Subject: Servo motor for our robot and handling axes

We build small robots and handling machines and need an AC servo motor of 750 W for their main axes. We expect to take 30,000 a year. Our 200 V three-phase amplifier drives it, with 4.8 A rated and 14.4 A peak.

We need 2.39 N m continuously at 3,000 rpm, 7.17 N m at peak, and 5,000 rpm at most. The axes start and stop all day, so the rotor's inertia must stay under 1.1 kg cm². Position must be read to 17 bits a turn and sent over a 5 V RS-485 line. Axes that have to hold without power have their own brakes.

It must fit our gearboxes: 80 mm square flange, pilot 70 h7 and 3 mm high, four M6 bolts on a 90 mm circle put in from the motor's side, and a plain 19 h6 shaft ending 40 mm from the mounting face, with an M5 thread in its end. Belt drives load the shaft with 392 N at the middle of that length, and up to 147 N along it, either way.

There is 150 mm of room behind the mounting face, and 70 mm above the shaft's axis for whatever the leads leave through. The leads themselves hang free. Please stay under 3.8 kg. Each lead should be at least 250 mm long and end in our plug: four ways for power, six shielded ways for the encoder.

The motor runs at rated torque in air of 40 °C, bolted to a black aluminium plate of 250 x 250 x 6 mm. The machines are hosed down, so the body must be IP67. The shaft's opening and the plugs are shielded by the machine.

The maker is an electric-motor factory. The volume pays for dies, but its presses deliver only one piece a stroke.

# The design

## What the torque and the inertia limit leave open

At 3,000 rpm, 2.39 N m is 751 W. Torque comes from shear at the rotor's surface, so it fixes the rotor's volume, while inertia grows with the square of its radius at that volume. I choose a rotor 38 mm across and 56 mm long. The shear is 2.39 / (2 x 63.5 cm³) = 19 kPa rated and 56 kPa at peak, which calls for neodymium magnets and a well-filled winding.

As a solid cylinder of about 0.48 kg, this rotor has ½ x 0.48 x 1.9² = 0.87 kg cm². With shaft and encoder I estimate 0.97. A 44 mm rotor of equal volume would be 14 mm shorter but have a third more inertia, about 1.27 with shaft and encoder, which is over the limit. A 34 mm rotor would need 14 mm more core and use up the whole 150 mm.

## Filling an 80 mm square

The bolt heads eat into the corners and the tie screws into the sides. With a stator of 75 mm, the aluminium frame is only 1.3 mm thick between its bore and the tie screws' holes. A 78 mm stator would break through, so 75 mm is the largest sensible size.

Such a frame cannot take a heavy shrink fit. I allow 0.03 mm, which stresses it by 70,000 x 0.03 / 75 = 28 MPa on average, and by more at the thin places. At about 100 °C the aluminium outgrows the steel by roughly 0.06 mm, and the grip is gone. Retaining compound and two 3 mm pins in a keyway on the yoke therefore hold the torque. One pin acts each way, with 7.17 N m / 36 mm = 200 N.

The keyway also takes the power cores past the core. It leaves a neck of 2.3 mm in a yoke that is otherwise 4 to 5.1 mm thick, which costs some cogging.

## Getting enough copper into twelve slots

Ten poles and twelve slots give short end turns and little cogging without skew. In a one-piece stator, a winding needle needs a free lane of about 2.5 mm in a slot that is 8 mm wide halfway up. I split the core instead: a star of teeth joined by thin bridges at the bore, and a yoke ring round it. Wound bobbins slide on from outside, so the wire fills two thirds of its room.

Each coil has 70 turns of 0.5 mm wire and 0.87 ohm. A phase has two pairs in parallel, again 0.87 ohm. I estimate 2.6 N m at 4.8 A and 7.3 N m at 14.4 A with hot magnets, so rated torque takes 4.4 A. The copper loss is 3 x 4.4² x 0.87 x 1.38 when hot, or 70 W.

The field alternates at 250 Hz at rated speed, so the stator has 0.35 mm sheets. The rotor's flux is steady, and 0.5 mm does there. Star and yoke each need their own die, as the press gives one piece a stroke. That wastes strip which nested cutting would save.

Polyester film separates neighbouring coils. A board joins the coils, and filled epoxy closes over everything live and carries heat to the frame.

## Magnets that stay on

Twenty arc magnets, 4 mm thick, are bonded between ribs on the core. At 5,000 rpm each pulls with 0.0077 kg x 0.017 m x 524² = 36 N, or 0.16 MPa on its glue. Glass tape 0.2 mm thick backs the glue up, with 0.5 mm of air gap over it.

## Shaft, bearings and hot aluminium

With 392 N at 20 mm before the mounting face and bearings 82.7 mm apart, the front bearing carries 392 x 109 / 82.7 = 517 N and the rear one 125 N. Front is a 6004, held both ways; rear is a 6202, free to slide and preloaded with 80 N by a wave washer. Under an outward pull the front bearing sees 147 + 80 = 227 N of thrust. Its equivalent load is then about 690 N, and its life (9,400 / 690)³ million turns, or 14,000 h at 3,000 rpm with full load all the time.

The shaft is C45, turned and ground. At its retaining-ring groove, 19 mm across, bending is 392 x 20.3 / 673 = 12 MPa. A notch factor of 5 makes that 60 MPa, against about 250 MPa of bending fatigue strength.

A bearing seat bored straight into aluminium would open by about 0.03 mm when hot. Each outer ring therefore sits in a steel liner, pressed in with 0.07 mm. A stamped front plate clamps the front outer ring against a lip.

## Reading 131,072 positions

A glass disc of 512 lines, divided by 256, gives exactly 17 bits. Its track has a radius of 13.5 mm, so 0.01 mm of sideways wander reads as 0.74 mrad, or 15 counts. A disc read from the rear bracket would show every sideways movement of the shaft in the motor's bearings. The encoder therefore has two small preloaded bearings of its own on a hub, and a 0.3 mm steel flexure keeps its housing from turning. The disc is centred by its track before its glue cures.

The encoder sits at the hot end, so its main board's chips must be of the 125 °C grade, and the controller on it must send an alarm at 110 °C. These chips aren't in the model yet.

## Keeping water out where the leads enter

The seals are FKM, as the frame runs near 100 °C. An O-ring on each bracket's spigot is squeezed by 22%, and the gasket under the encoder cover by 20%, set by metal stops. Each lead leaves through a low moulded outlet that points forward, not upward, to stay within the height. The outlet stands on steel sleeves and heels, so only a narrow bead and the lead's bush press into its gasket. A crimped ferrule between two ribs takes pull and twist.

The three phase cores are soldered to the coil board and potted; the earth core goes on to the rear bracket. The encoder lead plugs in, and its cores are sealed in a rubber cup filled with epoxy paste.

## Tooling for 30,000 a year

The brackets, frame and cover are A380 die castings, drafted and cored, and machined only at seats, joints, holes and windows. Seats that must run true to each other are cut in one chucking, or one from the other once that is finished. The encoder housing is die-cast zinc. Bobbins, duct and outlets are moulded in PBT with glass fibre. Sheets, end rings, plate and flexure are stamped: 320 stator and 112 rotor sheets a motor make 13 million strokes a year, or 720 hours at 300 a minute. Bearings, magnets, screws, seal rings and plugs are bought.

## Assembly and repair

Wound bobbins go on the star, then the warm yoke and the coil board. The warm frame is shrunk over the stator, the power lead is connected, and the winding is potted. The rotor, already carrying the front bracket and bearing, enters from the front. The rear bracket follows, and four M4 screws from the rear clamp the frame between the brackets. The earth lug, the encoder, its lead, its cover and the lead's outlet come last, in that order.

Without its cover, the encoder can be replaced, with a new grommet and seal. A damaged power lead costs the whole wound frame.

## Check against the brief

- **Torque, 2.39 and 7.17 N m:** estimated at 2.6 and 7.3 within the amplifier's currents; to be tested, as the peak margin is 2%. If it falls short, the core must grow.
- **5,000 rpm:** about 180 V generated cold on a 200 V supply; what the winding's inductance takes under load has to be worked out, and the speed to be tested.
- **Inertia:** about 0.97 against 1.1 kg cm²; to be tested.
- **Position and line:** 512 x 256 steps give 17 bits; the chips that divide the lines and drive the 5 V RS-485 line must be chosen and tested.
- **Flange, pilot, bolts and shaft:** met, with 80 mm square, pilot 69.985 (h7 from 69.970) x 3 mm, four 7 mm holes on 90 mm, and shaft 18.994 (h6 from 18.987) x 40 mm with M5.
- **Shaft loads:** the shaft meets them at 60 of 250 MPa, and the bearings for 14,000 h; the brief sets no life. The front plate clamps with an estimated 250 N against 227 N, which is close and to be tested; a thicker plate would clamp harder.
- **Room:** met, 136 of 150 mm behind the face and 59.1 of 70 mm above the axis.
- **Mass:** met, estimated at 2.9 kg and specified at 3.4 kg, against 3.8; core, potted winding and rotor weigh about 1.9 kg and the rest 1 kg.
- **Leads:** met, about 300 mm against 250, with both plugs; the buyer must confirm their types.
- **Heat:** estimated at 98 °C on the frame, 117 °C in the winding and 96 °C in the encoder; to be tested. On an unpainted plate the encoder would come close to its alarm. The winding has no sensor, and the amplifier's current limit still lets 14.4 A heat it 11 times as much as 4.4 A. This stays open: it needs a sensor, or a timed overload limit that the buyer confirms.
- **IP67 body:** to be tested. The shaft has only a narrow gap round it, which the machine shields.
- **Volume:** met with dies, at one piece a stroke and 720 press hours a year.

design.py (build123d, millimetres) builds the pieces and their assembly, and ends with product, the parts list, where each made piece names the folder of its shop programs. Its other words: bodies: what moves as one, the first standing still; joins: how the copies of a body hold; joints: a tree, each at 0 in the pose drawn; cables: drawn only; order: each copy with the way it comes from, and how far; show: about six seconds of the product at work; stands: false if it is held, hung or bolted down; mounted: what a wall, door or bench holds; in_place: wound, tied or threaded where it sits; carries: the load of its use; yearly: how many are made in a year; spec: the ratings, loads, sizes and flows of such a product; drives: what moves each axis; tools: tool points with their payload. Part 1 of 3:

FILE: design.py
"""750 W AC servo motor: 80 mm flange, 12 slots, 10 poles, 17-bit optical encoder, flying leads."""
from functools import cache
from math import atan2, cos, degrees, hypot, radians, sin, tan
from types import SimpleNamespace as Sizes

from build123d import *


# Stations are measured along the shaft from the mounting face to the rear; x and y are seen from the rear, y up.
FLANGE, FLANGE_T, FLANGE_R = 80, 6, 7
FRAME_Z, REAR_Z, REAR_T, LENGTH = 14, 81, 4, 136
SKIN = 0.5  # machining stock on the castings' faces

# Mounting face of the 80 mm servo frame: pilot 70 h7, four M6 bolts on a 90 circle, shaft 19 h6 x 40
PILOT_D, PILOT_H, RECESS_D, RECESS_Z = 69.985, 3, 65, 0.5
BOLT_CIRCLE, BOLT_HOLE, BOLT_MOUTH = 90, 7, 8.6
SHAFT_D, SHAFT_OUT = 18.994, 40
END_HOLE = Sizes(d=5, thread=12, depth=15, mouth=6.4)  # thread and depth

# Body
RELIEF_R, RIDGE_R, FRAME_DRAFT = 5.3, 2.5, 0.6
NECK_RELIEF_R, NECK_RIDGE_R, BRACKET_DRAFT = 5.8, 3.5, 1.5
FRAME_L = REAR_Z - FRAME_Z
FRAME_TAPER = FRAME_L * tan(radians(FRAME_DRAFT))
FRONT_SPIGOT_D, SPIGOT_L, SPIGOT_PLAY = 72, 3, 0.05
CORD, GROOVE_W, GROOVE_DEPTH, GROOVE_AT = 1, 1.4, 0.78, 0.7  # O-ring grooves
TIE_X, TIE_Y, TIE_L, TIE_HOLE, TIE_HEAD, TIE_SINK = 21.5, 34.9, 80, 4.3, 7.5, 0.1
TIES = [(TIE_X, TIE_Y), (-TIE_X, TIE_Y), (-TIE_X, -TIE_Y), (TIE_X, -TIE_Y)]
RIDGE_POCKETS, RIDGE_POCKET_D, CORE_DRAFT = [(x, y) for x in (35.2, -35.2) for y in (21.8, -21.8)], 4.8, 2.4
TIE_TAP = Sizes(d=4, thread=10.4, depth=11.8)
PITCH = {2: 0.4, 2.5: 0.45, 3: 0.5, 4: 0.7, 5: 0.8}

# Front plate and label; the plate's screws stay below the pilot's face, and its boss 0.5 behind the shaft's shoulder
PLATE_D, PLATE_T, PLATE_HOLE, BOSS_D, BOSS_H = 64.4, 1.2, 21.5, 35.4, 1.6
PLATE_CIRCLE, M3_CLEAR = 58, 3.4
PLATE_TAP = Sizes(d=3, thread=6, depth=7.2)
LABEL_L, LABEL_W, LABEL_T, LABEL_R, LABEL_Z = 37, 17, 0.1, 1, 27

# Bearings: bore, outside, width, inner ring's outside
B6004, B6202, B6801 = (20, 42, 12, 27), (15, 35, 11, 21.4), (12, 21, 5, 14.9)
SEAT_GRIP, POCKET_PLAY = 0.008, 0.05  # k5 on the shaft; a liner closes to H7 as it is pressed in
NIP = 0.2  # the front bearing stands so far out of its pocket, so that the plate clamps its outer ring
FRONT_BEARING_Z = RECESS_Z - NIP
LIP_Z, LIP_D, LIP_T, LIP_ROOT_D = FRONT_BEARING_Z + B6004[2], 36, 1.2, 42.4
REAR_BEARING_Z, WAVE_GAP = REAR_Z + 2.5, 1.5
FRONT_LINER_D, REAR_LINER_D, LINER_GRIP = 48, 42, 0.07  # steel seats in the aluminium
FRONT_LINER_Z, FRONT_LINER_END = RECESS_Z + 0.1, 10.7
WAVE_WASHER = (28, 34.5, 0.5, 2.4)  # bore, outside, strip, free height: 80 N in its gap
POCKET_Z = REAR_BEARING_Z + B6202[2] + WAVE_GAP
CLIP_T, CLIP_GROOVE_D, CLIP_GROOVE_W = 1.2, 19, 1.3  # DIN 471, 20 mm

# Stator
SLOTS, SHEET, CORE_Z, CORE_L = 12, 0.35, 17.5, 56  # each pack is stacked to height, within half a sheet
SHEETS, CORE_MID, CORE_END = round(CORE_L / SHEET), CORE_Z + CORE_L / 2, CORE_Z + CORE_L
STATOR_D, STATOR_BORE, BRIDGE = 75, 39, 0.5
SHRINK_FIT = 0.03  # light, for the frame's thin places; retaining compound and two pins hold the stator when the frame is hot
TOOTH_W, TOOTH_END, SHOE_W, SHOE_X, YOKE_X, PUNCH_R = 6, 32.9, 7.9, 20.2, 32.4, 0.25
TOOTH_PLAY, TOOTH_GRIP = 0.1, 0.02  # play beside a tooth; press across the ends of two opposite teeth
LEAD_SHEETS, LEAD_RELIEF = 3, 0.2  # the yoke's first sheets are relieved all round, as its lead-in
KEYWAY_W, KEYWAY_Y = 11.2, 34.7  # along the yoke's top: takes the frame's pins and the power cores' duct
KEY_D, KEY_L, KEY_Z, KEY_SINK, KEY_PLAY, KEY_HOLE = 3, 6, 57.5, 0.2, 0.1, 2.98  # ISO 2338 pins, one at each flank of the keyway
KEY_XS = [side * ((KEYWAY_W - KEY_D) / 2 - KEY_PLAY) for side in (1, -1)]
HALF_SLOT = tan(radians(180 / SLOTS))
BOBBIN_PLAY, BOBBIN_END_PLAY, BOBBIN_WALL, INNER_CHEEK_T, OUTER_CHEEK_T, CHEEK_OVER = 0.3, 0.4, 0.95, 1, 0.8, 0.5
COIL_GAP, CHEEK_GAP, FILM_GAP = 0.56, 0.36, 0.33  # from the slot's middle to the turns, the cheeks and the slot liner's inside
FILM_T, FILM_PLAY, FILM_L, FLAP_Y = 0.2, 0.05, CORE_L + 4, TOOTH_W / 2 + 0.3
BOBBIN_X0, BOBBIN_X1 = SHOE_X + BOBBIN_PLAY, YOKE_X - BOBBIN_PLAY
COIL_X0, COIL_X1 = BOBBIN_X0 + INNER_CHEEK_T, BOBBIN_X1 - OUTER_CHEEK_T
TUBE_W, TUBE_L = TOOTH_W + BOBBIN_PLAY + 2 * BOBBIN_WALL, CORE_L + 2 * BOBBIN_END_PLAY + 2 * BOBBIN_WALL
PIN_X, PIN_Y, PIN_D, PIN_L, PIN_DEPTH, POST_TOP, POST_H, POST_W = 20.1, 2.6, 1, 5, 2.1, CORE_L / 2 + 4.7, 2.6, 8
POST_X, PIN_SQUARE, PIN_HOLE = 18.9, 0.8, 0.96  # the corners bite into the bobbin
TURNS, WIRE_D = 70, 0.566  # 0.5 mm copper with its enamel, laid in layers; it fills two thirds of the room inside the slot liner
COIL_BOARD = Sizes(z=CORE_END + 6, t=1.2, inner=18.6, outer=29.2, pad_r=27.6, pad_xs=(-6.4, -1.8, 2.8), pin_hole=1.2, wire_hole=1.4)
POTTING_GAP, POTTING_BORE = 0.5, 36  # to the brackets; the rear bearing passes the bore
DUCT_WALL, DUCT_PLAY, DUCT_MOUTH = 0.8, 0.05, (8, 1.75)
CORE_D = 1.6  # 18 AWG with fluoropolymer insulation

# Rotor
POLES, MAGNET_ARC, MAGNET_T, WRAP_T, AIR_GAP, GLUE = 10, 32, 4, 0.2, 0.5, 0.03
ROTOR_SHEET = 0.5  # thicker than the stator's, as the rotor's flux is steady
ROTOR_PACK = round(CORE_L / ROTOR_SHEET)
MAGNET_L = CORE_L / 2 - 0.5  # two rows, each against its end ring; the play lies between them
WRAP_R = STATOR_BORE / 2 - AIR_GAP
HUB_R = WRAP_R - WRAP_T - MAGNET_T
RIB_W, RIB_H, END_RING_D, END_RING_T = 0.8, 0.8, 36.6, 2
CORE_SEAT_D, CORE_FLAT, CORE_PLAY, COLLAR_D, WAIST_D = 22, 10, 0.06, 25, 19.6
STUB_D, STUB_Z, STUB_L, STUB_PLAY, NECK_D = 8, 101, 8.5, 0.02, 12
STUB_TAP = Sizes(d=3, thread=8, depth=10, mouth=4.2)

# Rear bracket
WEB_T, DECK_H, REAR_HUB_D, REAR_HUB_FLOOR, SHAFT_HOLE, REAR_ROOM_R = 2, 12, 47.5, 3, 14, 35.5
FACE_Z, DECK_POCKETS = REAR_Z + REAR_T, (20, -20, -70, -90, -110, -160, 160)
FLEXURE_Z, FLEXURE_T, FLEXURE_SPAN, POST_D = 102, 0.3, 52, 6.5
LINK_W, LINK_REACH, LINK_EAR, LINK_GAP = 1, 10.5, 2.5, 1.2
POST_TAP = Sizes(d=3, thread=6.5, depth=8)
EARTH_AT, EARTH_Z, EARTH_HOLE_AT, EARTH_HOLE, EARTH_SLEEVE_T = (-6.8, 26.3), 99.5, (6.3, 29), 7.5, 0.5  # the earth lug passes the sleeve
EARTH_TAP = Sizes(d=3, thread=6, depth=6.9)
COVER_TAP, COVER_STOP_D, COVER_STOP_Z, COVER_BOSS_Z = Sizes(d=3, thread=5.9, depth=6.7), 6.6, 90.3, 82

# Encoder cover
COVER_R, COVER_DRAFT, COVER_EDGE_R, SCALLOP_R, COVER_CIRCLE = 33.3, 1, 2, 4.3, 67
COVER_WALL, COVER_CORE_DRAFT = 3, 1.4
FOOT_R, FOOT_T, EAR_R, EAR_H = 35.5, 2.5, 4.9, 7.5
CHANNEL_W, CHANNEL_Y, COVER_PAD_Z, COVER_PAD_R = 26.8, 35.9, 108.5, 6
COVER_GASKET_T, SQUEEZE = 1, 0.2
COVER_Z = FACE_Z + COVER_GASKET_T * (1 - SQUEEZE)
COVER_L = LENGTH - COVER_Z

# Outlets: "at" is the station of the screws, and front, flare and rear are measured from there; "pad" is the seat's height over the axis
POWER = Sizes(at=66, pad=41.5, front=-16, flare=-10, rear=9, nose=12.2, half=17.5, high=15.5, bevel=5, wall=2,
              screw_x=14, pocket=7, floor=6.5, cable=9, cable_h=6, tail=1,
              tap=Sizes(d=3, thread=4.7, depth=5.5), sleeve=(3.2, 4.2), way=16, window=(11, 10.5, 2), window_y=2.7, lining=DUCT_WALL,
              ferrule=Sizes(bore=8.4, flats=9.6, collar=11.8, collar_l=1.8, length=4.5), corings=[(12.8, 6.1, 5.4, 2, 12)])  # the taps are blind
SIGNAL = Sizes(at=124.5, pad=39, front=-12.5, flare=-11, rear=6.5, nose=10.5, half=11.5, high=13.2, bevel=3.5, wall=1.6,
               screw_x=8.8, pocket=6, floor=4.5, cable=6.5, cable_h=5, tail=1,
               tap=Sizes(d=2.5, thread=4.3, depth=5), sleeve=(2.7, 3.5), way=9.2, window=(9, 9, 4.5), window_y=0.5, lining=0,
               ferrule=Sizes(bore=6, flats=7, collar=8.8, collar_l=1.5, length=3.5), corings=[])  # the window passes the lead's plug and ferrule
OUTLET_DRAFT, OUTLET_CORE_DRAFT, OUTLET_STEP, OUTLET_EDGE_R, OUTLET_GASKET_T, GASKET_OVER = 1, 0.5, 0.6, 0.5, 1.5, 0.5
BEAD_W, BEAD_H = 0.8, OUTLET_GASKET_T * SQUEEZE  # only this bead and the bush press into an outlet's gasket
HEEL_W, HEEL_L, HEEL_IN, NOTCH_L, SLEEVE_GRIP, SEMS_WASHER_T = 3.5, 1.6, 0.2, 6, 0.04, 0.5
BUSH_LIP, BUSH_COLLAR, BUSH_L, BUSH_RIB, BUSH_SQUEEZE = 1, 1.3, 2.6, 1.3, 0.2
FERRULE_GAP = 0.15
FRAME_PAD_W, FRAME_PAD_L, FRAME_PAD_END = 41, 21.5, 79
GROMMET = Sizes(length=6.5, rim=9.8, grip=0.2, cup=6.4, cup_l=4.5, hole=2.7)
SIGNAL_CORE_D = 1

# Encoder
ENCODER_D, ENCODER_FACE_Z, HOUSING_T, HOUSING_HUB_D, HOUSING_LIP_D, HOUSING_LIP_T, HOUSING_STEP = 45, 115.8, 4.5, 27, 18.5, 1, 1
ENCODER_BEARING_Z, SPACER_L = 104, 1.5  # a spacer parts the inner rings, and a wave washer presses the outer rings apart
ENCODER_WASHER = (17.5, 20.8, 0.25, 2)  # bore, outside, strip, free height: 15 N beside the spacer
ENCODER_BEARING_PITCH, ENCODER_BEARING_END = B6801[2] + SPACER_L, ENCODER_BEARING_Z + 2 * B6801[2] + SPACER_L
LEG_SPAN, LEG_D, M25_CLEAR, M2_CLEAR = 34, 6, 2.9, 2.2
LEG_TAP = Sizes(d=2.5, thread=6.5, depth=8)
DISC_D, DISC_T, DISC_BORE, DISC_Z, TRACK_R = 32, 1, 10, ENCODER_FACE_Z + 2.4, 13.5  # 0
DISC_PLAY = 0.3  # room to centre the disc by its track, turning on its own bearings, before the glue is cured
HUB_END_Z, HUB_SHOULDER_D, HUB_FLANGE_D, HUB_FLANGE_T, HUB_BORE_L = 120.2, 14.5, 18, 1.5, 10
HOLDER_H, HOLDER_WALL, HOLDER_CIRCLE, HOLDER_BOSS_D, LAMP_SINK = 10, 1.5, 38, 5, 1.5
MAIN_BOARD = Sizes(z=ENCODER_FACE_Z + HOLDER_H, t=1.6, d=44.6, hole=7)
# The detector board's screws stand outside the disc in wide holes: it is trimmed on live signals under a test lamp, and then screwed tight
DETECTOR = Sizes(t=1, r=20.6, x=-9.9, half=12.6, screws=[(-15.2, 10), (-15.2, -10)], hole=2.5)
HEADER_X, HEADER_PINS, HEADER_PITCH, HEADER_HOLE, LAMP_PITCH, LAMP_HOLE = -18.3, 11, 1.27, 0.65, 2.54, 0.9
HEADER_YS = [(k - (HEADER_PINS - 1) / 2) * HEADER_PITCH for k in range(HEADER_PINS)]
SOCKET_Y, SOCKET_WAYS, SOCKET_PITCH = 14, 5, 1.25  # JST GH


def polar(radius, angle):
    return radius * cos(radians(angle)), radius * sin(radians(angle))


def ring_of(circle, count, start):
    return [polar(circle / 2, start + 360 * k / count) for k in range(count)]


BOLTS, COVER_SCREWS = ring_of(BOLT_CIRCLE, 4, 45), ring_of(COVER_CIRCLE, 4, 45)
PLATE_SCREWS, HOLDER_SCREWS = ring_of(PLATE_CIRCLE, 3, 90), ring_of(HOLDER_CIRCLE, 3, 0)
POSTS, LEGS = ring_of(FLEXURE_SPAN, 2, 0), ring_of(LEG_SPAN, 2, 90)
SIGNAL_LAY = sorted(ring_of(2 * SIGNAL_CORE_D, SOCKET_WAYS, 90))
TOOTH_ANGLES = [360 * k / SLOTS for k in range(SLOTS)]
PHASE_PADS = [(x, (COIL_BOARD.pad_r ** 2 - x ** 2) ** 0.5) for x in COIL_BOARD.pad_xs]
COIL_PINS = [polar(hypot(PIN_X, PIN_Y), a + side * degrees(atan2(PIN_Y, PIN_X))) for a in TOOTH_ANGLES for side in (-1, 1)]

# The power cores leave their duct side by side and pass between the end turns and the rear spigot. U, V and W then lie down on the
# coil board's open face, and the earth goes on through the rear bracket. Each way is a list of (point, heading)
DUCT_END, DUCT_CORE_Y = POWER.at + POWER.window_y + POWER.window[1] / 2, KEYWAY_Y + DUCT_PLAY + DUCT_WALL + DUCT_MOUTH[1] / 2
DUCT_XS, EARTH_CORE_AT = (-3, -1, 1, 3), (7, 30.9)


def core_way(start_x, end):
    """From the duct's mouth, fanning out toward the end's x."""
    fan = end[0][0] - start_x
    return [((start_x, DUCT_CORE_Y, DUCT_END), (0, 0, 1)), ((start_x + 0.1 * fan, 35.3, 76.9), (0.1 * fan, -0.6, 0.8)),
            ((start_x + 0.45 * fan, 33.3, 79.3), (0.1 * fan, -0.6, 0.8)), end]


POTTED_WAYS = [core_way(x, end) for x, end in zip(DUCT_XS, [*[((*pad, COIL_BOARD.z + COIL_BOARD.t + CORE_D / 2 + 0.1), (0, -1, 0)) for pad in PHASE_PADS],
                                                            ((*EARTH_CORE_AT, FACE_Z), (0, 0, 1))])]


# ---------------------------------------------------------------- shared sketches

def outline(points, plane=Plane.XY):
    """A closed sketch through corners (u, v), or (u, v, radius) where they are rounded."""
    if sum(a[0] * b[1] - a[1] * b[0] for a, b in zip(points, points[1:] + points[:1])) < 0:
        points = points[::-1]
    with BuildSketch(plane) as sketch:
        Polygon(*[p[:2] for p in points], align=None)
        for u, v, radius in (p for p in points if len(p) == 3):
            fillet(sketch.vertices().sort_by_distance((u, v, 0))[0], radius)
    return sketch.sketch


def section(points):
    """Half a section (radius, z), to be revolved about Z."""
    return outline(points, Plane.XZ)


def body_outline(half, relief_r, ridge_r, z=0):
    """The square body, its corners relieved round the heads of the flange bolts."""
    notch = FLANGE / 2
    spacing = 2 * (BOLTS[0][0] - relief_r) + notch
    with BuildSketch(Plane.XY.offset(z)) as sketch:
        Rectangle(2 * half, 2 * half)
        with GridLocations(spacing, spacing, 2, 2):
            RectangleRounded(notch, notch, relief_r, mode=Mode.SUBTRACT)
        fillet([v for v in sketch.vertices() if max(abs(v.X), abs(v.Y)) > half - 0.01], ridge_r)
    return sketch.sketch


def tapped_hole(tap):
    """A blind tapped hole from z = 0 down, with its countersunk mouth and the drill's point."""
    r, core = tap.d / 2, (tap.d - PITCH[tap.d]) / 2
    mouth = getattr(tap, "mouth", tap.d + 0.4) / 2
    with BuildPart() as hole:
        revolve(section([(0, 0), (mouth, 0), (r, r - mouth), (r, -tap.thread), (core, -tap.thread), (core, -tap.depth),
                         (0, -tap.depth - core * tan(radians(20)))]), Axis.Z)
    return hole.part


def ridge_cores(z, way, depth, lead_d, lead_depth):
    """Cored pockets in the four side ridges, and cored leads for the tie screws' holes in the other four."""
    with BuildPart() as cores:
        for places, d, deep in ((RIDGE_POCKETS, RIDGE_POCKET_D, depth), (TIES, lead_d, lead_depth)):
            with BuildSketch(Plane.XY.offset(z)):
                with Locations(*places):
                    Circle(d / 2)
            extrude(amount=way * deep, taper=CORE_DRAFT)
    return cores.part


def spigot(d, length, way):
    """Corners of a bracket's spigot, from its root to its tip, with the O-ring's groove and a lead-in."""
    r, floor = (d - SPIGOT_PLAY) / 2, d / 2 - GROOVE_DEPTH
    corners = [(r, 0), (r, GROOVE_AT), (floor, GROOVE_AT), (floor, GROOVE_AT + GROOVE_W), (r, GROOVE_AT + GROOVE_W), (r, length - 0.4), (r - 0.4, length)]
    return [(radius, way * z) for radius, z in corners]


# ---------------------------------------------------------------- front bracket: z = 0 on the mounting face

@cache
def front_bracket_casting():
    pocket_r, web, rib_top = FRONT_LINER_D / 2, FLANGE_T, 9.5
    tip, lip = FRAME_Z + SPIGOT_L, LIP_Z + LIP_T
    with BuildPart() as part:
        with BuildSketch(Plane.XY.offset(-SKIN)):
            RectangleRounded(FLANGE, FLANGE, FLANGE_R)
        extrude(amount=FLANGE_T + SKIN, taper=BRACKET_DRAFT)
        extrude(body_outline(FLANGE / 2, NECK_RELIEF_R, NECK_RIDGE_R, -SKIN), amount=FRAME_Z + 2 * SKIN, taper=BRACKET_DRAFT)
        fillet(part.faces().sort_by(Axis.Z)[-1].edges(), 1.2)
        # pilot rim and spigot, with their stock
        revolve(section([(RECESS_D / 2 - 0.7, -SKIN), (35.6, -SKIN), (35.4, -PILOT_H - SKIN), (RECESS_D / 2 - 0.4, -PILOT_H - SKIN)]), Axis.Z)
        revolve(section([(30, FRAME_Z), (FRONT_SPIGOT_D / 2 + 0.6, FRAME_Z), (FRONT_SPIGOT_D / 2 + 0.4, tip), (30, tip)]), Axis.Z)
        # room for the end turns round the bearing's hub
        revolve(section([(0, lip), (21.5, lip), (26.5, lip - 2.9), (27, web, 1.5), (33.3, web, 1.5), (34, tip), (0, tip)]), Axis.Z, mode=Mode.SUBTRACT)
        with BuildSketch(Plane.XY.offset(web)):
            with PolarLocations(PLATE_CIRCLE / 2, 3, 90):
                Rectangle(12, 8)
        extrude(amount=rib_top - web, taper=4)
        with BuildSketch(Plane.XY.offset(web)):
            with PolarLocations(PLATE_CIRCLE / 2, 3, 30):
                Rectangle(12, 3.6)
        extrude(amount=rib_top - web, taper=4)
        add(ridge_cores(FRAME_Z + SKIN, -1, 11, TIE_TAP.d - PITCH[TIE_TAP.d] - 0.1, 8), mode=Mode.SUBTRACT)
        # small cores in the thick wall beside them
        with BuildSketch(Plane.XY.offset(FRAME_Z + SKIN)):
            with GridLocations(31, 72.4, 2, 2):
                Circle(1.8)
            with GridLocations(72.4, 31, 2, 2):
                Circle(1.8)
        extrude(amount=-10.5, taper=CORE_DRAFT, mode=Mode.SUBTRACT)
        # recess, and cored bearing pocket
        revolve(section([(0, -SKIN), (RECESS_D / 2 - 0.7, -SKIN), (RECESS_D / 2 - 0.8, RECESS_Z - SKIN), (pocket_r - 0.3, RECESS_Z - SKIN),
                         (pocket_r - 0.9, FRONT_LINER_END - 0.4, 0.8), (LIP_ROOT_D / 2 - 0.3, FRONT_LINER_END - 0.4), (LIP_ROOT_D / 2 - 0.5, LIP_Z - 0.4, 0.8),
                         (LIP_D / 2 - 0.3, LIP_Z - 0.4), (LIP_D / 2 - 0.55, lip), (0, lip)]), Axis.Z, mode=Mode.SUBTRACT)
    return part.part


PILOT_CONTOUR = [(PILOT_D / 2 - 0.4, -PILOT_H), (PILOT_D / 2, -PILOT_H + 0.4), (PILOT_D / 2, 0), (55, 0)]
RECESS_CONTOUR = [(RECESS_D / 2 + 0.3, -PILOT_H), (RECESS_D / 2, -PILOT_H + 0.3), (RECESS_D / 2, RECESS_Z),
                  (FRONT_LINER_D / 2 + 0.3, RECESS_Z), (FRONT_LINER_D / 2, RECESS_Z + 0.3), (FRONT_LINER_D / 2, FRONT_LINER_END),
                  (LIP_ROOT_D / 2, FRONT_LINER_END), (LIP_ROOT_D / 2, LIP_Z), (LIP_D / 2, LIP_Z), (LIP_D / 2, FRAME_Z)]
FRONT_SPIGOT = [(r, FRAME_Z + z) for r, z in spigot(FRONT_SPIGOT_D, SPIGOT_L, 1)]


def make_front_bracket():
    with BuildPart() as part:
        add(front_bracket_casting())
        revolve(section([(0, FRAME_Z), (0, -5), (55, -5), *PILOT_CONTOUR[::-1], *RECESS_CONTOUR]), Axis.Z, mode=Mode.SUBTRACT)
        revolve(section([(55, FRAME_Z), *FRONT_SPIGOT, (55, FRONT_SPIGOT[-1][1])]), Axis.Z, mode=Mode.SUBTRACT)
        with Locations(Plane.YX):
            with Locations(*BOLTS):
                CounterSinkHole(BOLT_HOLE / 2, BOLT_MOUTH / 2, FLANGE_T + 1, 90)
        with Locations(*[Location((x, y, RECESS_Z), (180, 0, 0)) for x, y in PLATE_SCREWS]):
            add(tapped_hole(PLATE_TAP), mode=Mode.SUBTRACT)
        with Locations(*[(x, y, FRAME_Z) for x, y in TIES]):
            add(tapped_hole(TIE_TAP), mode=Mode.SUBTRACT)
    return part.part


def make_front_plate():
    """z = 0 on the face that bears on the bearing's outer ring; the screws spring its rim down by the nip, which clamps the ring with 250 N or more."""
    foot, top = BOSS_D / 2 + BOSS_H, BOSS_D / 2
    underside = [(PLATE_HOLE / 2, BOSS_H), (top, BOSS_H), (foot, 0), (PLATE_D / 2, 0)]
    with BuildPart() as part:
        revolve(section(underside + [(r, z + PLATE_T) for r, z in underside[::-1]]), Axis.Z)
        with Locations(*PLATE_SCREWS):
            Hole(M3_CLEAR / 2)
    return part.part


# ---------------------------------------------------------------- frame: z = 0 on its front face

def outlet_plan(o, grow=0):
    """Corners of an outlet's footprint."""
    right = [(o.nose + grow / 2, o.front - grow, 1), (o.half + grow, o.flare - grow / 2, 1), (o.half + grow, o.rear + grow + o.tail * (grow > 0), 1.5)]
    return right + [(-x, y, r) for x, y, r in right[::-1]]


def seat_plane(o, start):
    """An outlet's seat on a piece that begins at station start: normal up, y to the rear."""
    return Plane(origin=(0, o.pad, o.at - start), x_dir=(-1, 0, 0), z_dir=(0, 1, 0))


def window(o, plane=Plane.XY, inset=0):
    """The opening that the cores pass under an outlet."""
    w, l, r = o.window
    with BuildSketch(plane) as sketch:
        with Locations((0, o.window_y)):
            Circle(r - inset) if w == 2 * r else RectangleRounded(w - 2 * inset, l - 2 * inset, r - inset)
    return sketch.sketch


@cache
def frame_casting():
    length, pad_h = FRAME_L + 2 * SKIN, 3
    mouth = STATOR_D / 2 - 0.4
    with BuildPart() as part:
        extrude(body_outline(FLANGE / 2, RELIEF_R, RIDGE_R, -SKIN), amount=length, taper=FRAME_DRAFT)
        fillet(part.faces().sort_by(Axis.Z)[-1].edges(), 1.2)
        # level seat for the power outlet
        with BuildSketch(seat_plane(POWER, FRAME_Z).offset(-pad_h)):
            add(outline(outlet_plan(POWER, 2 * GASKET_OVER)))
            with Locations((0, FRAME_PAD_END - POWER.at - FRAME_PAD_L / 2)):
                RectangleRounded(FRAME_PAD_W, FRAME_PAD_L, 2)
        extrude(amount=pad_h, taper=5)
        revolve(section([(0, -SKIN), (mouth - length * tan(radians(1.3)), -SKIN), (mouth, FRAME_L + SKIN), (0, FRAME_L + SKIN)]), Axis.Z, mode=Mode.SUBTRACT)
        for z, way in ((-SKIN, 1), (FRAME_L + SKIN, -1)):
            add(ridge_cores(z, way, 16, TIE_HOLE - 0.5, 12), mode=Mode.SUBTRACT)
    return part.part


FRAME_BORE = [(FRONT_SPIGOT_D / 2 + 0.3, 0), (FRONT_SPIGOT_D / 2, 0.6), (FRONT_SPIGOT_D / 2, CORE_Z - FRAME_Z), (STATOR_D / 2, CORE_Z - FRAME_Z),
              (STATOR_D / 2, FRAME_L - 0.6), (STATOR_D / 2 + 0.3, FRAME_L)]  # the stator stops on the step


def make_frame():
    seat = seat_plane(POWER, FRAME_Z)
    with BuildPart() as part:
        add(frame_casting())
        revolve(section([(0, -2), (55, -2), (55, 0), *FRAME_BORE, (55, FRAME_L), (55, FRAME_L + 2), (0, FRAME_L + 2)]), Axis.Z, mode=Mode.SUBTRACT)
        with Locations(*[(x, y, FRAME_L) for x, y in TIES]):
            Hole(TIE_HOLE / 2, FRAME_L)
        extrude(window(POWER, seat), amount=-8, mode=Mode.SUBTRACT)
        with Locations(seat):
            with GridLocations(2 * POWER.screw_x, 0, 2, 1):
                add(tapped_hole(POWER.tap), mode=Mode.SUBTRACT)
            with Locations(*[(x, KEY_Z - POWER.at) for x in KEY_XS]):
                Hole(KEY_HOLE / 2, KEY_L)
    return part.part


def make_label():
    with BuildPart() as part:
        with BuildSketch():
            RectangleRounded(LABEL_L, LABEL_W, LABEL_R)
        extrude(amount=LABEL_T)
    return part.part


# ---------------------------------------------------------------- rear bracket: z = 0 on the face that meets the frame

REAR_WEB = REAR_T - WEB_T
REAR_POCKET, REAR_HUB_END = POCKET_Z - REAR_Z, POCKET_Z - REAR_Z + REAR_HUB_FLOOR


@cache
def rear_bracket_casting():
    pocket_r, hub_r, tip = REAR_LINER_D / 2, REAR_HUB_D / 2, -SPIGOT_L
    with BuildPart() as part:
        extrude(body_outline(FLANGE / 2 - FRAME_TAPER, RELIEF_R + FRAME_TAPER, RIDGE_R - FRAME_TAPER, -SKIN), amount=REAR_T + SKIN, taper=2)
        fillet(part.faces().sort_by(Axis.Z)[-1].edges(), 0.5)
        # spigot, the room for the potted winding, and a boss under each of the cover's screws
        revolve(section([(0, tip), (STATOR_D / 2 + 0.4, tip), (STATOR_D / 2 + 0.6, -SKIN), (0, -SKIN)]), Axis.Z)
        revolve(section([(0, tip), (REAR_ROOM_R + 0.4, tip), (REAR_ROOM_R, tip + 0.4), (REAR_ROOM_R - 0.35, REAR_WEB, 0.8), (0, REAR_WEB)]), Axis.Z, mode=Mode.SUBTRACT)
        with BuildSketch(Plane.XY.offset(REAR_WEB)):
            with Locations(*COVER_SCREWS):
                Circle(COVER_STOP_D / 2)
        extrude(amount=COVER_BOSS_Z - REAR_Z - REAR_WEB, taper=12)
        # a ribbed deck round the hub carries the thin web and locates the cover; it is open where the earth core comes through
        loft([cover_outline(COVER_WALL + 0.3 + z * tan(radians(1.6)), CHANNEL_Y, REAR_T + z, 1.2) for z in (0, DECK_H)], ruled=True)
        with BuildSketch(Plane.XY.offset(REAR_T)):
            with Locations((0, hub_r - 4)):
                Rectangle(CHANNEL_W - 2, FLANGE, align=(Align.CENTER, Align.MIN))
        extrude(amount=DECK_H, taper=-2, mode=Mode.SUBTRACT)
        with BuildSketch(Plane.XY.offset(REAR_T + DECK_H)):
            with Locations(*[Rot(0, 0, a) * Pos(hub_r + 2.1, 0) for a in DECK_POCKETS]):
                SlotOverall(6.5, 3.2, rotation=90)
        extrude(amount=2 - DECK_H, taper=3, mode=Mode.SUBTRACT)
        # bearing hub
        revolve(section([(0, REAR_T), (hub_r + 0.4, REAR_T), (hub_r, REAR_HUB_END, 1.5), (0, REAR_HUB_END)]), Axis.Z)
        with BuildSketch(Plane.XY.offset(REAR_T)):
            with Locations(*POSTS):
                Circle(POST_D / 2 + 0.5)
        extrude(amount=FLEXURE_Z + SKIN - FACE_Z, taper=1.7)
        # boss of the earth screw, tied to the hub and clear of the encoder's leg screw
        with BuildSketch(Plane.XY.offset(REAR_T)):
            with Locations((EARTH_AT[0] * 0.9, EARTH_AT[1] * 0.9)):
                SlotCenterPoint((0, 0), (EARTH_AT[0] * 0.1, EARTH_AT[1] * 0.1), 7.2)
        extrude(amount=EARTH_Z + SKIN - FACE_Z, taper=1.7)
        # the cover's ears stand on four stops, which set its gasket's squeeze
        with BuildSketch(Plane.XY.offset(REAR_T)):
            with Locations(*COVER_SCREWS):
                Circle(COVER_STOP_D / 2)
        extrude(amount=COVER_STOP_Z - FACE_Z, taper=3)
        # cored bearing pocket
        revolve(section([(0, REAR_WEB), (pocket_r - 0.3, REAR_WEB), (pocket_r - 0.9, REAR_POCKET - 0.4, 0.8), (SHAFT_HOLE / 2 - 0.3, REAR_POCKET - 0.4),
                         (SHAFT_HOLE / 2 - 0.6, REAR_HUB_END), (0, REAR_HUB_END)]), Axis.Z, mode=Mode.SUBTRACT)
    return part.part


REAR_SPIGOT = spigot(STATOR_D, SPIGOT_L, -1)
REAR_BORE = [(REAR_LINER_D / 2 + 0.4, REAR_WEB), (REAR_LINER_D / 2, REAR_WEB + 0.4), (REAR_LINER_D / 2, REAR_POCKET),
             (SHAFT_HOLE / 2, REAR_POCKET), (SHAFT_HOLE / 2, REAR_HUB_END + 1)]


def make_rear_bracket():
    with BuildPart() as part:
        add(rear_bracket_casting())
        revolve(section([(55, 0), *REAR_SPIGOT, (55, -SPIGOT_L)]), Axis.Z, mode=Mode.SUBTRACT)
        revolve(section([(0, REAR_WEB), *REAR_BORE, (0, REAR_HUB_END + 1)]), Axis.Z, mode=Mode.SUBTRACT)
        with Locations(*[(x, y, FLEXURE_Z - REAR_Z) for x, y in POSTS]):
            Cylinder(POST_D / 2 + 1, 1, align=(Align.CENTER, Align.CENTER, Align.MIN), mode=Mode.SUBTRACT)
            add(tapped_hole(POST_TAP), mode=Mode.SUBTRACT)
        with Locations((*EARTH_AT, EARTH_Z - REAR_Z)):
            Cylinder(4, 1, align=(Align.CENTER, Align.CENTER, Align.MIN), mode=Mode.SUBTRACT)
            add(tapped_hole(EARTH_TAP), mode=Mode.SUBTRACT)
        with Locations(*[(x, y, COVER_STOP_Z - REAR_Z) for x, y in COVER_SCREWS]):
            add(tapped_hole(COVER_TAP), mode=Mode.SUBTRACT)
        with Locations(*[(x, y, REAR_T) for x, y in TIES]):
            CounterSinkHole(TIE_HOLE / 2, TIE_HEAD / 2 + TIE_SINK, REAR_T + 1, 90)
        with Locations((*EARTH_HOLE_AT, REAR_T)):
            Hole(EARTH_HOLE / 2, WEB_T + 0.5)
    return part.part


def liner_section(bearing, outside, length):
    """Corners of a bearing's steel liner, outside then bore, both from its mouth at z = 0."""
    r, bore = (outside + LINER_GRIP) / 2, (bearing[1] + POCKET_PLAY) / 2
    return [(r - 0.2, 0), (r, 0.2), (r, length - 0.6), (r - 0.3, length)], [(bore + 0.4, 0), (bore, 0.4), (bore, length)]


FRONT_LINER = liner_section(B6004, FRONT_LINER_D, FRONT_LINER_END - FRONT_LINER_Z)
REAR_LINER = liner_section(B6202, REAR_LINER_D, REAR_POCKET - REAR_WEB)


def liner(outside, bore):
    with BuildPart() as part:
        revolve(section([*outside, *bore[::-1]]), Axis.Z)
    return part.part


def make_front_liner():
    return liner(*FRONT_LINER)


def make_rear_liner():
    return liner(*REAR_LINER)


# ---------------------------------------------------------------- encoder cover: z = 0 under its foot

def cover_outline(inset, top, z, blend):
    """The round cover with the channel on top and a scallop at each screw."""
    with BuildSketch(Plane.XY.offset(z)) as sketch:
        with Locations(Rot(0, 0, 90)):
            Circle(COVER_R - inset)
        Rectangle(CHANNEL_W - 2 * inset, top - inset, align=(Align.CENTER, Align.MIN))
        with Locations(*COVER_SCREWS):
            Circle(SCALLOP_R + inset, mode=Mode.SUBTRACT)
        fillet(sketch.vertices().filter_by(lambda v: abs(v.X) > CHANNEL_W / 2 - inset + 0.5 and abs(v.Y) > 8), blend)
    return sketch.sketch


def foot_outline():
    """The cover's foot, with an ear at each screw."""
    with BuildSketch() as sketch:
        Circle(FOOT_R)
        with Locations((0, CHANNEL_Y - 5)):
            RectangleRounded(CHANNEL_W + 1, 11, 1.5)
        with Locations(*COVER_SCREWS):
            Circle(EAR_R)
    return sketch.sketch


def pad_cutaway():
    """The room over the channel, in front of the encoder outlet's pad."""
    front = COVER_PAD_Z - COVER_Z
    half = CHANNEL_W / 2 - front * tan(radians(COVER_DRAFT))
    with BuildPart() as room:
        with Locations((0, CHANNEL_Y, FOOT_T)):
            Box(2 * CHANNEL_W, 10, front + COVER_PAD_R - FOOT_T, align=(Align.CENTER, Align.MIN, Align.MIN))
        with BuildSketch(Plane(origin=(0, CHANNEL_Y, front + 15), x_dir=(-1, 0, 0), z_dir=(0, 1, 0))):
            RectangleRounded(2 * half + 1, 30, COVER_PAD_R + 0.5)
        extrude(amount=10, taper=3, mode=Mode.SUBTRACT)
    return room.part


def ear_core(stop):
    with BuildPart() as core:
        revolve(section([(0, 0), (COVER_STOP_D / 2 + 0.3, 0), (COVER_STOP_D / 2 - 0.1, stop), (M3_CLEAR / 2 + 0.3, stop), (M3_CLEAR / 2, EAR_H), (0, EAR_H)]), Axis.Z)
    return core.part


@cache
def cover_casting():
    top, depth, slope, stop = SIGNAL.pad + 3.5, COVER_L - COVER_WALL, tan(radians(COVER_DRAFT)), COVER_STOP_Z - COVER_Z
    with BuildPart() as part:
        loft([cover_outline(0, top, 0, 3.2), cover_outline(COVER_L * slope, top, COVER_L, 2.6)], ruled=True)
        fillet(part.faces().sort_by(Axis.Z)[-1].edges().filter_by(lambda e: e.center().Y < SIGNAL.pad), COVER_EDGE_R)
        split(bisect_by=seat_plane(SIGNAL, COVER_Z), keep=Keep.BOTTOM)
        add(pad_cutaway(), mode=Mode.SUBTRACT)
        with Locations((0, CHANNEL_Y, 0)):
            Box(2 * CHANNEL_W, 10, FOOT_T, align=(Align.CENTER, Align.MIN, Align.MIN), mode=Mode.SUBTRACT)
        extrude(foot_outline(), amount=FOOT_T, taper=3)
        with BuildSketch():
            with Locations(*COVER_SCREWS):
                Circle(EAR_R)
        extrude(amount=EAR_H, taper=2)
        with BuildPart(mode=Mode.PRIVATE) as room:
            loft([cover_outline(COVER_WALL, CHANNEL_Y, 0, 1.2), cover_outline(COVER_WALL + depth * tan(radians(COVER_CORE_DRAFT)), CHANNEL_Y, depth, 1.2)], ruled=True)
            fillet(room.faces().sort_by(Axis.Z)[-1].edges(), 0.8)
        add(room.part, mode=Mode.SUBTRACT)
        # each ear is hollow for its stop on the rear bracket
        with Locations(*COVER_SCREWS):
            add(ear_core(stop), mode=Mode.SUBTRACT)
    return part.part


def make_encoder_cover():
    seat = seat_plane(SIGNAL, COVER_Z)
    with BuildPart() as part:
        add(cover_casting())
        with Locations(seat):
            with Locations((0, SIGNAL.window_y)):
                CounterSinkHole(SIGNAL.window[2], GROMMET.rim / 2, 8, 90)
            with GridLocations(2 * SIGNAL.screw_x, 0, 2, 1):
                add(tapped_hole(SIGNAL.tap), mode=Mode.SUBTRACT)
    return part.part


def cover_gasket_sketch():
    with BuildSketch() as sketch:
        add(foot_outline())
        with BuildSketch(mode=Mode.SUBTRACT):
            Circle(COVER_R - COVER_WALL)
            with Locations((0, CHANNEL_Y - 8)):
                RectangleRounded(CHANNEL_W - 2 * COVER_WALL, 10, 1)
            with Locations(*COVER_SCREWS):
                Circle(SCALLOP_R + COVER_WALL, mode=Mode.SUBTRACT)
        with Locations(*COVER_SCREWS):
            Circle(COVER_STOP_D / 2 + 0.1, mode=Mode.SUBTRACT)
    return sketch.sketch


def make_cover_gasket():
    with BuildPart() as part:
        extrude(cover_gasket_sketch(), amount=COVER_GASKET_T)
    return part.part


# ---------------------------------------------------------------- outlets: origin between the screws, under the rim; y to the rear, z up

def arch(radius, centre, plane=Plane.XY, below=0):
    """A round top on straight sides."""
    with BuildSketch(plane) as sketch:
        with BuildLine():
            Polyline((-radius, centre), (-radius - 0.1, -below), (radius + 0.1, -below), (radius, centre))
            ThreePointArc((radius, centre), (0, centre + radius), (-radius, centre))
        make_face()
    return sketch.sketch


def bevels(o, inset, start, end):
    """The wedges that are taken off an outlet's shoulders."""
    low = o.high - o.bevel - inset * 2 ** 0.5
    with BuildPart() as wedges:
        for side in (1, -1):
            extrude(outline([(side * (o.half + 2), low - 2), (side * (o.half + 2), o.high + 2), (side * (o.half - o.high - 2 + low), o.high + 2)],
                            Plane.XZ.offset(-start)), amount=end - start, dir=(0, 1, 0))
    return wedges.part


def ferrule_start(o):
    """From an outlet's front to its ferrule's collar."""
    return o.wall + BUSH_L + BUSH_RIB + FERRULE_GAP


def outlet_room(o):
    """The hollow under an outlet: a chamber for the bush, a slot between two ribs for the ferrule's collar, and the way for the cores."""
    chamber, slot = o.front + o.wall, o.front + ferrule_start(o) - FERRULE_GAP
    rib = slot + o.ferrule.collar_l + 2 * FERRULE_GAP
    with BuildPart() as room:
        with BuildSketch():
            for start, end in ((chamber, chamber + BUSH_L), (slot, rib), (rib + BUSH_RIB, o.rear - o.wall)):
                with Locations((0, start)):
                    Rectangle(o.way, end - start, align=(Align.CENTER, Align.MIN))
        extrude(amount=o.high - o.wall, taper=OUTLET_CORE_DRAFT)
        # the flanks are cored out
        with BuildSketch():
            offset(outline([p[:2] for p in outlet_plan(o)]), -o.wall, kind=Kind.INTERSECTION)
            Rectangle(o.way + 2 * o.wall, -2 * o.front, mode=Mode.SUBTRACT)
            with Locations((0, -o.pocket / 2 - o.wall)):
                Rectangle(2 * o.half, -2 * o.front, align=(Align.CENTER, Align.MIN), mode=Mode.SUBTRACT)
        extrude(amount=o.high - o.wall, taper=OUTLET_DRAFT)
        add(bevels(o, o.wall, o.front, 0), mode=Mode.SUBTRACT)
        for x, y, w, l, depth in o.corings:
            with BuildSketch():
                with Locations((x, y), (-x, y)):
                    RectangleRounded(w, l, 0.5)
            extrude(amount=depth, taper=OUTLET_DRAFT)
        # the front wall squeezes the bush, the first rib passes only the sheath, and the second keys the ferrule by its flats
        for radius, centre, start, length in ((o.cable / 2 + BUSH_LIP - BUSH_SQUEEZE, o.cable_h, o.front, o.wall), (o.cable / 2 + 0.15, o.cable_h, slot - BUSH_RIB, BUSH_RIB),
                                              (o.ferrule.flats / 2 + 0.1, o.cable_h + o.ferrule.flats / 4, rib, BUSH_RIB)):
            extrude(arch(radius, centre, Plane.XZ.offset(0.3 - start), BEAD_H), amount=-length - 0.6)
    return room.part


def heels(o, play=0):
    """Two heels stand on the pad behind the screws, so that the gasket cannot tip the outlet back; with play, the gasket's open notches for them."""
    with BuildSketch() as sketch:
        with Locations(*[(side * o.screw_x, o.rear - HEEL_L - HEEL_IN - play) for side in (1, -1)]):
            RectangleRounded(HEEL_W + 2 * play, NOTCH_L if play else HEEL_L, 0.5, align=(Align.CENTER, Align.MIN))
    return sketch.sketch


def outlet(o):
    with BuildPart() as part:
        extrude(outline(outlet_plan(o)), amount=o.high + OUTLET_STEP, taper=OUTLET_DRAFT)
        extrude(outline([(o.front - 1, o.high), (-o.pocket / 2 - 1.5, o.high), (-o.pocket / 2, o.high + OUTLET_STEP), (o.front - 1, o.high + OUTLET_STEP)], Plane.YZ),
                amount=o.half, both=True, mode=Mode.SUBTRACT)
        add(bevels(o, 0, o.front - 1, 0), mode=Mode.SUBTRACT)
        add(bevels(o, -o.bevel / 2, 0, o.rear + 1), mode=Mode.SUBTRACT)
        # the top edges are blended at nose and tail
        fillet(part.edges().filter_by(lambda e: e.bounding_box().min.Z > o.floor and not o.flare + 0.6 < e.center().Y < o.rear - 1.6), OUTLET_EDGE_R)
        # screw pockets, round at their inner ends
        with BuildSketch(Plane.XY.offset(o.floor)):
            with GridLocations(2 * o.screw_x + o.pocket, 0, 2, 1):
                SlotOverall(2 * o.pocket, o.pocket)
        extrude(amount=o.high, taper=-OUTLET_DRAFT, mode=Mode.SUBTRACT)
        # sealing bead round the hollow, inside the screws
        with BuildSketch():
            with Locations((0, (o.front + o.rear) / 2)):
                for grow, mode in ((BEAD_W, Mode.ADD), (-BEAD_W, Mode.SUBTRACT)):
                    RectangleRounded(o.way + o.wall + grow, o.rear - o.front - o.wall + grow, (o.wall + grow) / 2, mode=mode)
        extrude(amount=-BEAD_H)
        add(outlet_room(o), mode=Mode.SUBTRACT)
        extrude(heels(o), amount=-OUTLET_GASKET_T)
        with BuildSketch():
            with GridLocations(2 * o.screw_x, 0, 2, 1):
                Circle((o.sleeve[1] - SLEEVE_GRIP) / 2)
        extrude(amount=o.floor, mode=Mode.SUBTRACT)
    return part.part


def make_power_outlet():
    return outlet(POWER)


def make_encoder_outlet():
    return outlet(SIGNAL)


def bush(o):
    """Seals on the lead's sheath, in the outlet's front wall and on the gasket; its collar lies behind that wall. The lead runs along z."""
    with BuildPart() as part:
        extrude(arch(o.cable / 2 + BUSH_LIP, o.cable_h, Plane.XY.offset(0.3), BEAD_H), amount=o.wall - 0.1)
        extrude(arch(o.cable / 2 + BUSH_COLLAR, o.cable_h, Plane.XY.offset(o.wall + 0.2), BEAD_H), amount=BUSH_L - 0.4)
        with Locations((0, o.cable_h)):
            Hole(o.cable / 2 - BUSH_SQUEEZE)
    return part.part


def make_power_bush():
    return bush(POWER)


def make_encoder_bush():
    return bush(SIGNAL)


def outlet_gasket_sketch(o):
    with BuildSketch() as sketch:
        add(outline(outlet_plan(o, GASKET_OVER)))
        add(window(o, inset=o.lining), mode=Mode.SUBTRACT)
        add(heels(o, 0.2), mode=Mode.SUBTRACT)
        with GridLocations(2 * o.screw_x, 0, 2, 1):
            Circle(o.sleeve[1] / 2 + 0.1, mode=Mode.SUBTRACT)
    return sketch.sketch


def outlet_gasket(o):
    with BuildPart() as part:
        extrude(outlet_gasket_sketch(o), amount=OUTLET_GASKET_T)
    return part.part


def make_power_gasket():
    return outlet_gasket(POWER)


def make_encoder_gasket():
    return outlet_gasket(SIGNAL)


DUCT_H = POWER.pad - KEYWAY_Y - DUCT_PLAY


def make_lead_duct():
    """Lines the frame's window and the yoke's keyway, so that no power core touches a metal edge; z = 0 level with the pad."""
    with BuildPart() as part:
        extrude(window(POWER, inset=DUCT_PLAY), amount=-DUCT_H, taper=0.5)
        extrude(window(POWER, inset=DUCT_PLAY + DUCT_WALL), amount=DUCT_WALL - DUCT_H, taper=0.5, mode=Mode.SUBTRACT)
        with BuildSketch(Plane.XZ.offset(-POWER.window_y)):
            with Locations((0, DUCT_CORE_Y - POWER.pad)):
                Rectangle(*DUCT_MOUTH)
        extrude(amount=-POWER.window[1], mode=Mode.SUBTRACT)
    return part.part


def make_encoder_grommet():
    """A cup in the cover's window whose floor grips the five cores and holds the sealant; z = 0 level with the pad. It is slit by knife to go round them"""
    g, r = GROMMET, (SIGNAL.window[0] + GROMMET.grip) / 2
    with BuildPart() as part:
        revolve(section([(g.cup / 2, 0), (g.rim / 2, 0), (r, r - g.rim / 2), (r, 0.5 - g.length), (r - 0.5, -g.length), (g.hole / 2, -g.length),
                         (g.hole / 2, -g.cup_l), (g.cup / 2, -g.cup_l)]), Axis.Z)
    return part.part


# ---------------------------------------------------------------- stator

def star_sketch():
    """Twelve teeth, joined at the bore by thin bridges."""
    with BuildSketch() as sketch:
        Circle(STATOR_BORE / 2 + BRIDGE)
        with PolarLocations(0, SLOTS):
            add(outline([(17, -SHOE_W / 2), (SHOE_X, -SHOE_W / 2, PUNCH_R), (SHOE_X, -TOOTH_W / 2), (TOOTH_END, -TOOTH_W / 2, PUNCH_R),
                         (TOOTH_END, TOOTH_W / 2, PUNCH_R), (SHOE_X, TOOTH_W / 2), (SHOE_X, SHOE_W / 2, PUNCH_R), (17, SHOE_W / 2)]))
        Circle(STATOR_BORE / 2, mode=Mode.SUBTRACT)
    return sketch.sketch


def make_star_lamination():
    with BuildPart() as part:
        extrude(star_sketch(), amount=SHEET)
    return part.part


def yoke_sketch(relief=0):
    """The ring that closes the magnetic circuit, with a notch for the end of each tooth and the keyway."""
    with BuildSketch() as sketch:
        Circle((STATOR_D + SHRINK_FIT) / 2 - relief)
        RegularPolygon(YOKE_X + relief, SLOTS, major_radius=False, rotation=180 / SLOTS, mode=Mode.SUBTRACT)
        with PolarLocations(TOOTH_END - TOOTH_GRIP / 2 + relief - 1, SLOTS):
            RectangleRounded(2, TOOTH_W + TOOTH_PLAY + 2 * relief, PUNCH_R, mode=Mode.SUBTRACT)
        with Locations((0, KEYWAY_Y)):
            RectangleRounded(KEYWAY_W + 2 * relief, KEY_L, PUNCH_R, align=(Align.CENTER, Align.MIN), mode=Mode.SUBTRACT)
    return sketch.sketch


def make_yoke_lamination():
    with BuildPart() as part:
        extrude(yoke_sketch(), amount=SHEET)
    return part.part


def make_yoke_lead_lamination():
    """Leads the yoke over the teeth, and the stator into the frame."""
    with BuildPart() as part:
        extrude(yoke_sketch(LEAD_RELIEF), amount=SHEET)
    return part.part

def coil_build(x):
    """How thick the winding lies on the bobbin at x from the axis."""
    return x * HALF_SLOT - COIL_GAP - TUBE_W / 2


def cheek(x):
    """A bobbin's cheek at x from the axis."""
    build = coil_build(x)
    with BuildSketch(Plane.YZ.offset(x)) as sketch:
        RectangleRounded(2 * (x * HALF_SLOT - CHEEK_GAP), TUBE_L + 2 * (build + CHEEK_OVER), build + BOBBIN_WALL)
    return sketch.sketch


def bobbin_ends():
    """Both cheeks, the post that takes the pins, and the tongue that the coil board rests on."""
    with BuildPart() as ends:
        extrude(cheek(COIL_X0 - INNER_CHEEK_T / 2), amount=INNER_CHEEK_T / 2)
        extrude(cheek(COIL_X0 - INNER_CHEEK_T / 2), amount=-INNER_CHEEK_T / 2, taper=180 / SLOTS)
        extrude(cheek(COIL_X1), amount=OUTER_CHEEK_T)
        with Locations((POST_X, 0, POST_TOP)):
            Box(COIL_X0 - POST_X, POST_W, POST_H, align=(Align.MIN, Align.CENTER, Align.MAX))
            Box(COIL_X0 - POST_X, 1.6, COIL_BOARD.z - CORE_MID - POST_TOP, align=(Align.MIN, Align.CENTER, Align.MIN))
    return ends.part


@cache
def make_bobbin():
    """Origin on the motor's axis in the middle of the core; the tooth points along x."""
    middle = (BOBBIN_X0 + BOBBIN_X1) / 2
    with BuildPart() as part:
        add(bobbin_ends())
        with BuildSketch(Plane.YZ.offset(COIL_X0)):
            RectangleRounded(TUBE_W, TUBE_L, BOBBIN_WALL)
        extrude(amount=COIL_X1 - COIL_X0)
        with BuildSketch(Plane.YZ.offset(middle)):
            Rectangle(TUBE_W - 2 * BOBBIN_WALL, TUBE_L - 2 * BOBBIN_WALL)
        extrude(amount=BOBBIN_X1 - middle, taper=-0.6, both=True, mode=Mode.SUBTRACT)
        with Locations((PIN_X, PIN_Y, POST_TOP), (PIN_X, -PIN_Y, POST_TOP)):
            Hole(PIN_HOLE / 2, PIN_DEPTH)
    return part.part


def film_corners(grow):
    """Corners of a slot liner's two folds, on its inside, or on its outside when grown by its thickness."""
    gap, reach = FILM_GAP - grow / cos(radians(180 / SLOTS)), FILM_PLAY + grow
    return [(x, x * HALF_SLOT - gap, FILM_T + grow) for x in (BOBBIN_X0 - reach, BOBBIN_X1 + reach)]


def film_outline(grow):
    corners = film_corners(grow)
    return outline(corners + [(x, -y, r) for x, y, r in corners[::-1]])


def make_slot_liner():
    """Film over a coil's open side, folded behind both cheeks: 2.8 mm or more of creepage to the iron, and two films between neighbouring coils."""
    with BuildPart() as part:
        with BuildSketch():
            add(film_outline(FILM_T))
            add(film_outline(0), mode=Mode.SUBTRACT)
            split(bisect_by=Plane.ZX.offset(FLAP_Y), keep=Keep.TOP)
        extrude(amount=FILM_L / 2, both=True)
    return part.part


WIRE_RISE = (POST_TOP + COIL_BOARD.z - CORE_MID) / 2


def winding():
    """The room that the turns fill, and the wire's two ends, each wrapped round its pin."""
    with BuildPart() as room:
        for x in (COIL_X1, COIL_X0):
            with BuildSketch(Plane.YZ.offset(x)):
                RectangleRounded(TUBE_W + 2 * coil_build(x), TUBE_L + 2 * coil_build(x), BOBBIN_WALL + coil_build(x))
        loft(ruled=True)
        for y in (PIN_Y, -PIN_Y):
            with Locations((COIL_X0 + 0.6, y, TUBE_L / 2 + 0.5)):
                Cylinder(WIRE_D / 2, WIRE_RISE + WIRE_D / 2 - TUBE_L / 2 - 0.5, align=(Align.CENTER, Align.CENTER, Align.MIN))
            with Locations((PIN_X, y, WIRE_RISE)):
                Box(COIL_X0 + 0.6 - PIN_X, 0.4, 0.4, align=(Align.MIN, Align.CENTER, Align.CENTER))
            with Locations((PIN_X, y, WIRE_RISE)):
                Cylinder(PIN_D / 2 + WIRE_D, 2 * WIRE_D)
    return room.part


@cache
def make_coil():
    """The turns as one body, in the bobbin's place; every second coil is wound the other way round"""
    with BuildPart() as part:
        add(winding())
        with BuildSketch(Plane.YZ.offset(COIL_X0)):
            RectangleRounded(TUBE_W, TUBE_L, BOBBIN_WALL)
        extrude(amount=COIL_X1 - COIL_X0, mode=Mode.SUBTRACT)
        with Locations((PIN_X, PIN_Y, WIRE_RISE), (PIN_X, -PIN_Y, WIRE_RISE)):
            Cylinder(PIN_D / 2, 2 * WIRE_D, mode=Mode.SUBTRACT)
    return part.part


def make_coil_pin():
    with BuildPart() as part:
        revolve(section([(0, 0), (PIN_D / 4, 0), (PIN_D / 2 + 0.025, 0.4), (PIN_D / 2 + 0.025, PIN_L - 0.4), (PIN_D / 4, PIN_L), (0, PIN_L)]), Axis.Z)
        Box(PIN_SQUARE, PIN_SQUARE, 2 * PIN_L, mode=Mode.INTERSECT)
    return part.part


def pole_room():
    """What a wound bobbin with its slot liners and pins takes up."""
    with BuildPart() as room:
        add(winding())
        add(bobbin_ends())
        extrude(film_outline(FILM_T), amount=FILM_L / 2, both=True)
        with Locations((PIN_X, PIN_Y, POST_TOP), (PIN_X, -PIN_Y, POST_TOP)):
            Cylinder(PIN_D / 2 + 0.1, PIN_L - PIN_DEPTH + GLUE, align=(Align.CENTER, Align.CENTER, Align.MIN))
    return room.part


def core_room(route):
    with BuildPart() as room:
        with BuildLine() as line:
            Spline(*[point for point, _ in route], tangents=[heading for _, heading in route])
        with BuildSketch(Plane(route[0][0], z_dir=route[0][1])):
            Circle(CORE_D / 2 + 0.05)
        sweep(path=line.line)
    return room.part


def make_potting():
    """Cast under vacuum in the frame, round a mandrel: it closes over the end turns, the coil board, its pins and the cores' ends, so that no live metal
    lies in air. z = 0 at the mounting face."""
    front, rear, top, bore, wall = CORE_Z - GLUE, CORE_END + GLUE, FACE_Z - WEB_T - POTTING_GAP, STATOR_BORE / 2 + 0.2, STATOR_D / 2 - GLUE
    lip, front_tip, rear_tip = LIP_Z + LIP_T + POTTING_GAP, FRAME_Z + SPIGOT_L + 0.15, REAR_Z - SPIGOT_L - POTTING_GAP
    ring_end = CORE_END + END_RING_T + POTTING_GAP + 0.3
    with BuildPart() as part:
        revolve(section([(bore, front), (FRONT_SPIGOT_D / 2 - GLUE, front), (FRONT_SPIGOT_D / 2 - GLUE, front_tip), (33.6, front_tip), (33.2, 10), (28.5, 10),
                         (21.6, lip), (bore, lip)]), Axis.Z)
        revolve(section([(bore, rear), (wall, rear), (wall, rear_tip), (REAR_ROOM_R - 0.3, rear_tip), (REAR_ROOM_R - 0.7, top), (POTTING_BORE / 2, top),
                         (POTTING_BORE / 2, ring_end), (bore, ring_end)]), Axis.Z)
        with Locations(*[(x, y, COVER_BOSS_Z - POTTING_GAP) for x, y in COVER_SCREWS]):
            Cylinder(COVER_STOP_D / 2 + 0.3, REAR_T, align=(Align.CENTER, Align.CENTER, Align.MIN), mode=Mode.SUBTRACT)
        # between the slot liners, and along the keyway up to the duct
        with BuildSketch(Plane.XY.offset(front)):
            with PolarLocations(27.2, SLOTS, 180 / SLOTS):
                Rectangle(11.6, 0.2)
        extrude(amount=rear - front)
        with BuildSketch(Plane.XY.offset(front)):
            Circle(wall)
            with Locations((0, KEYWAY_Y + GLUE)):
                RectangleRounded(KEYWAY_W - 2 * GLUE, KEY_L, PUNCH_R, align=(Align.CENTER, Align.MIN), mode=Mode.INTERSECT)
        extrude(amount=DUCT_END - POWER.window[1] - front)
        with Locations(seat_plane(POWER, 0)):
            with Locations(*[(x, KEY_Z - POWER.at) for x in KEY_XS]):
                Hole(KEY_D / 2 + GLUE, KEY_SINK + KEY_L + GLUE)
        extrude(window(POWER, seat_plane(POWER, 0)), amount=-DUCT_H - GLUE, mode=Mode.SUBTRACT)
        with Locations((0, 0, CORE_MID)):
            with PolarLocations(0, SLOTS):
                add(pole_room(), mode=Mode.SUBTRACT)
        extrude(coil_board_sketch().moved(Location((0, 0, COIL_BOARD.z))), amount=COIL_BOARD.t, mode=Mode.SUBTRACT)
        for route in POTTED_WAYS:
            add(core_room(route), mode=Mode.SUBTRACT)
    return part.part


def coil_board_sketch():
    with BuildSketch() as sketch:
        Circle(COIL_BOARD.outer)
        Circle(COIL_BOARD.inner, mode=Mode.SUBTRACT)
    return sketch.sketch


def make_coil_board():
    with BuildPart() as part:
        extrude(coil_board_sketch(), amount=COIL_BOARD.t)
        with Locations(*COIL_PINS):
            Hole(COIL_BOARD.pin_hole / 2)
        with Locations(*PHASE_PADS):
            Hole(COIL_BOARD.wire_hole / 2)
    return part.part


# ---------------------------------------------------------------- rotor

STUB_END, COLLAR_Z, SEAT_END = STUB_Z + STUB_L, CORE_Z - END_RING_T, CORE_END + END_RING_T + 1
# diameter, station where it ends, chamfer at its outer end
SHAFT_FRONT = [(SHAFT_D, -PILOT_H, 0.6), (B6004[0] + SEAT_GRIP, LIP_Z, 0.2), (COLLAR_D, COLLAR_Z, 0.3)]
SHAFT_REAR = [(STUB_D - STUB_PLAY, STUB_Z, 0.4), (NECK_D, REAR_BEARING_Z + B6202[2] + 0.5, 0.3), (B6202[0] + SEAT_GRIP, REAR_BEARING_Z, 0.4),
              (WAIST_D, SEAT_END, 0.3), (CORE_SEAT_D - CORE_PLAY, COLLAR_Z, 0.6)]


def steps(start, rows):
    """Corners of a stepped shaft, from its end at station start inward; a low step is all chamfer."""
    corners = []
    for d, end, edge in rows:
        if not corners or d / 2 - edge > corners[-1][0]:
            corners.append((d / 2 - edge, start))
        corners += [(d / 2, start + (edge if end > start else -edge)), (d / 2, end)]
        start = end
    return corners
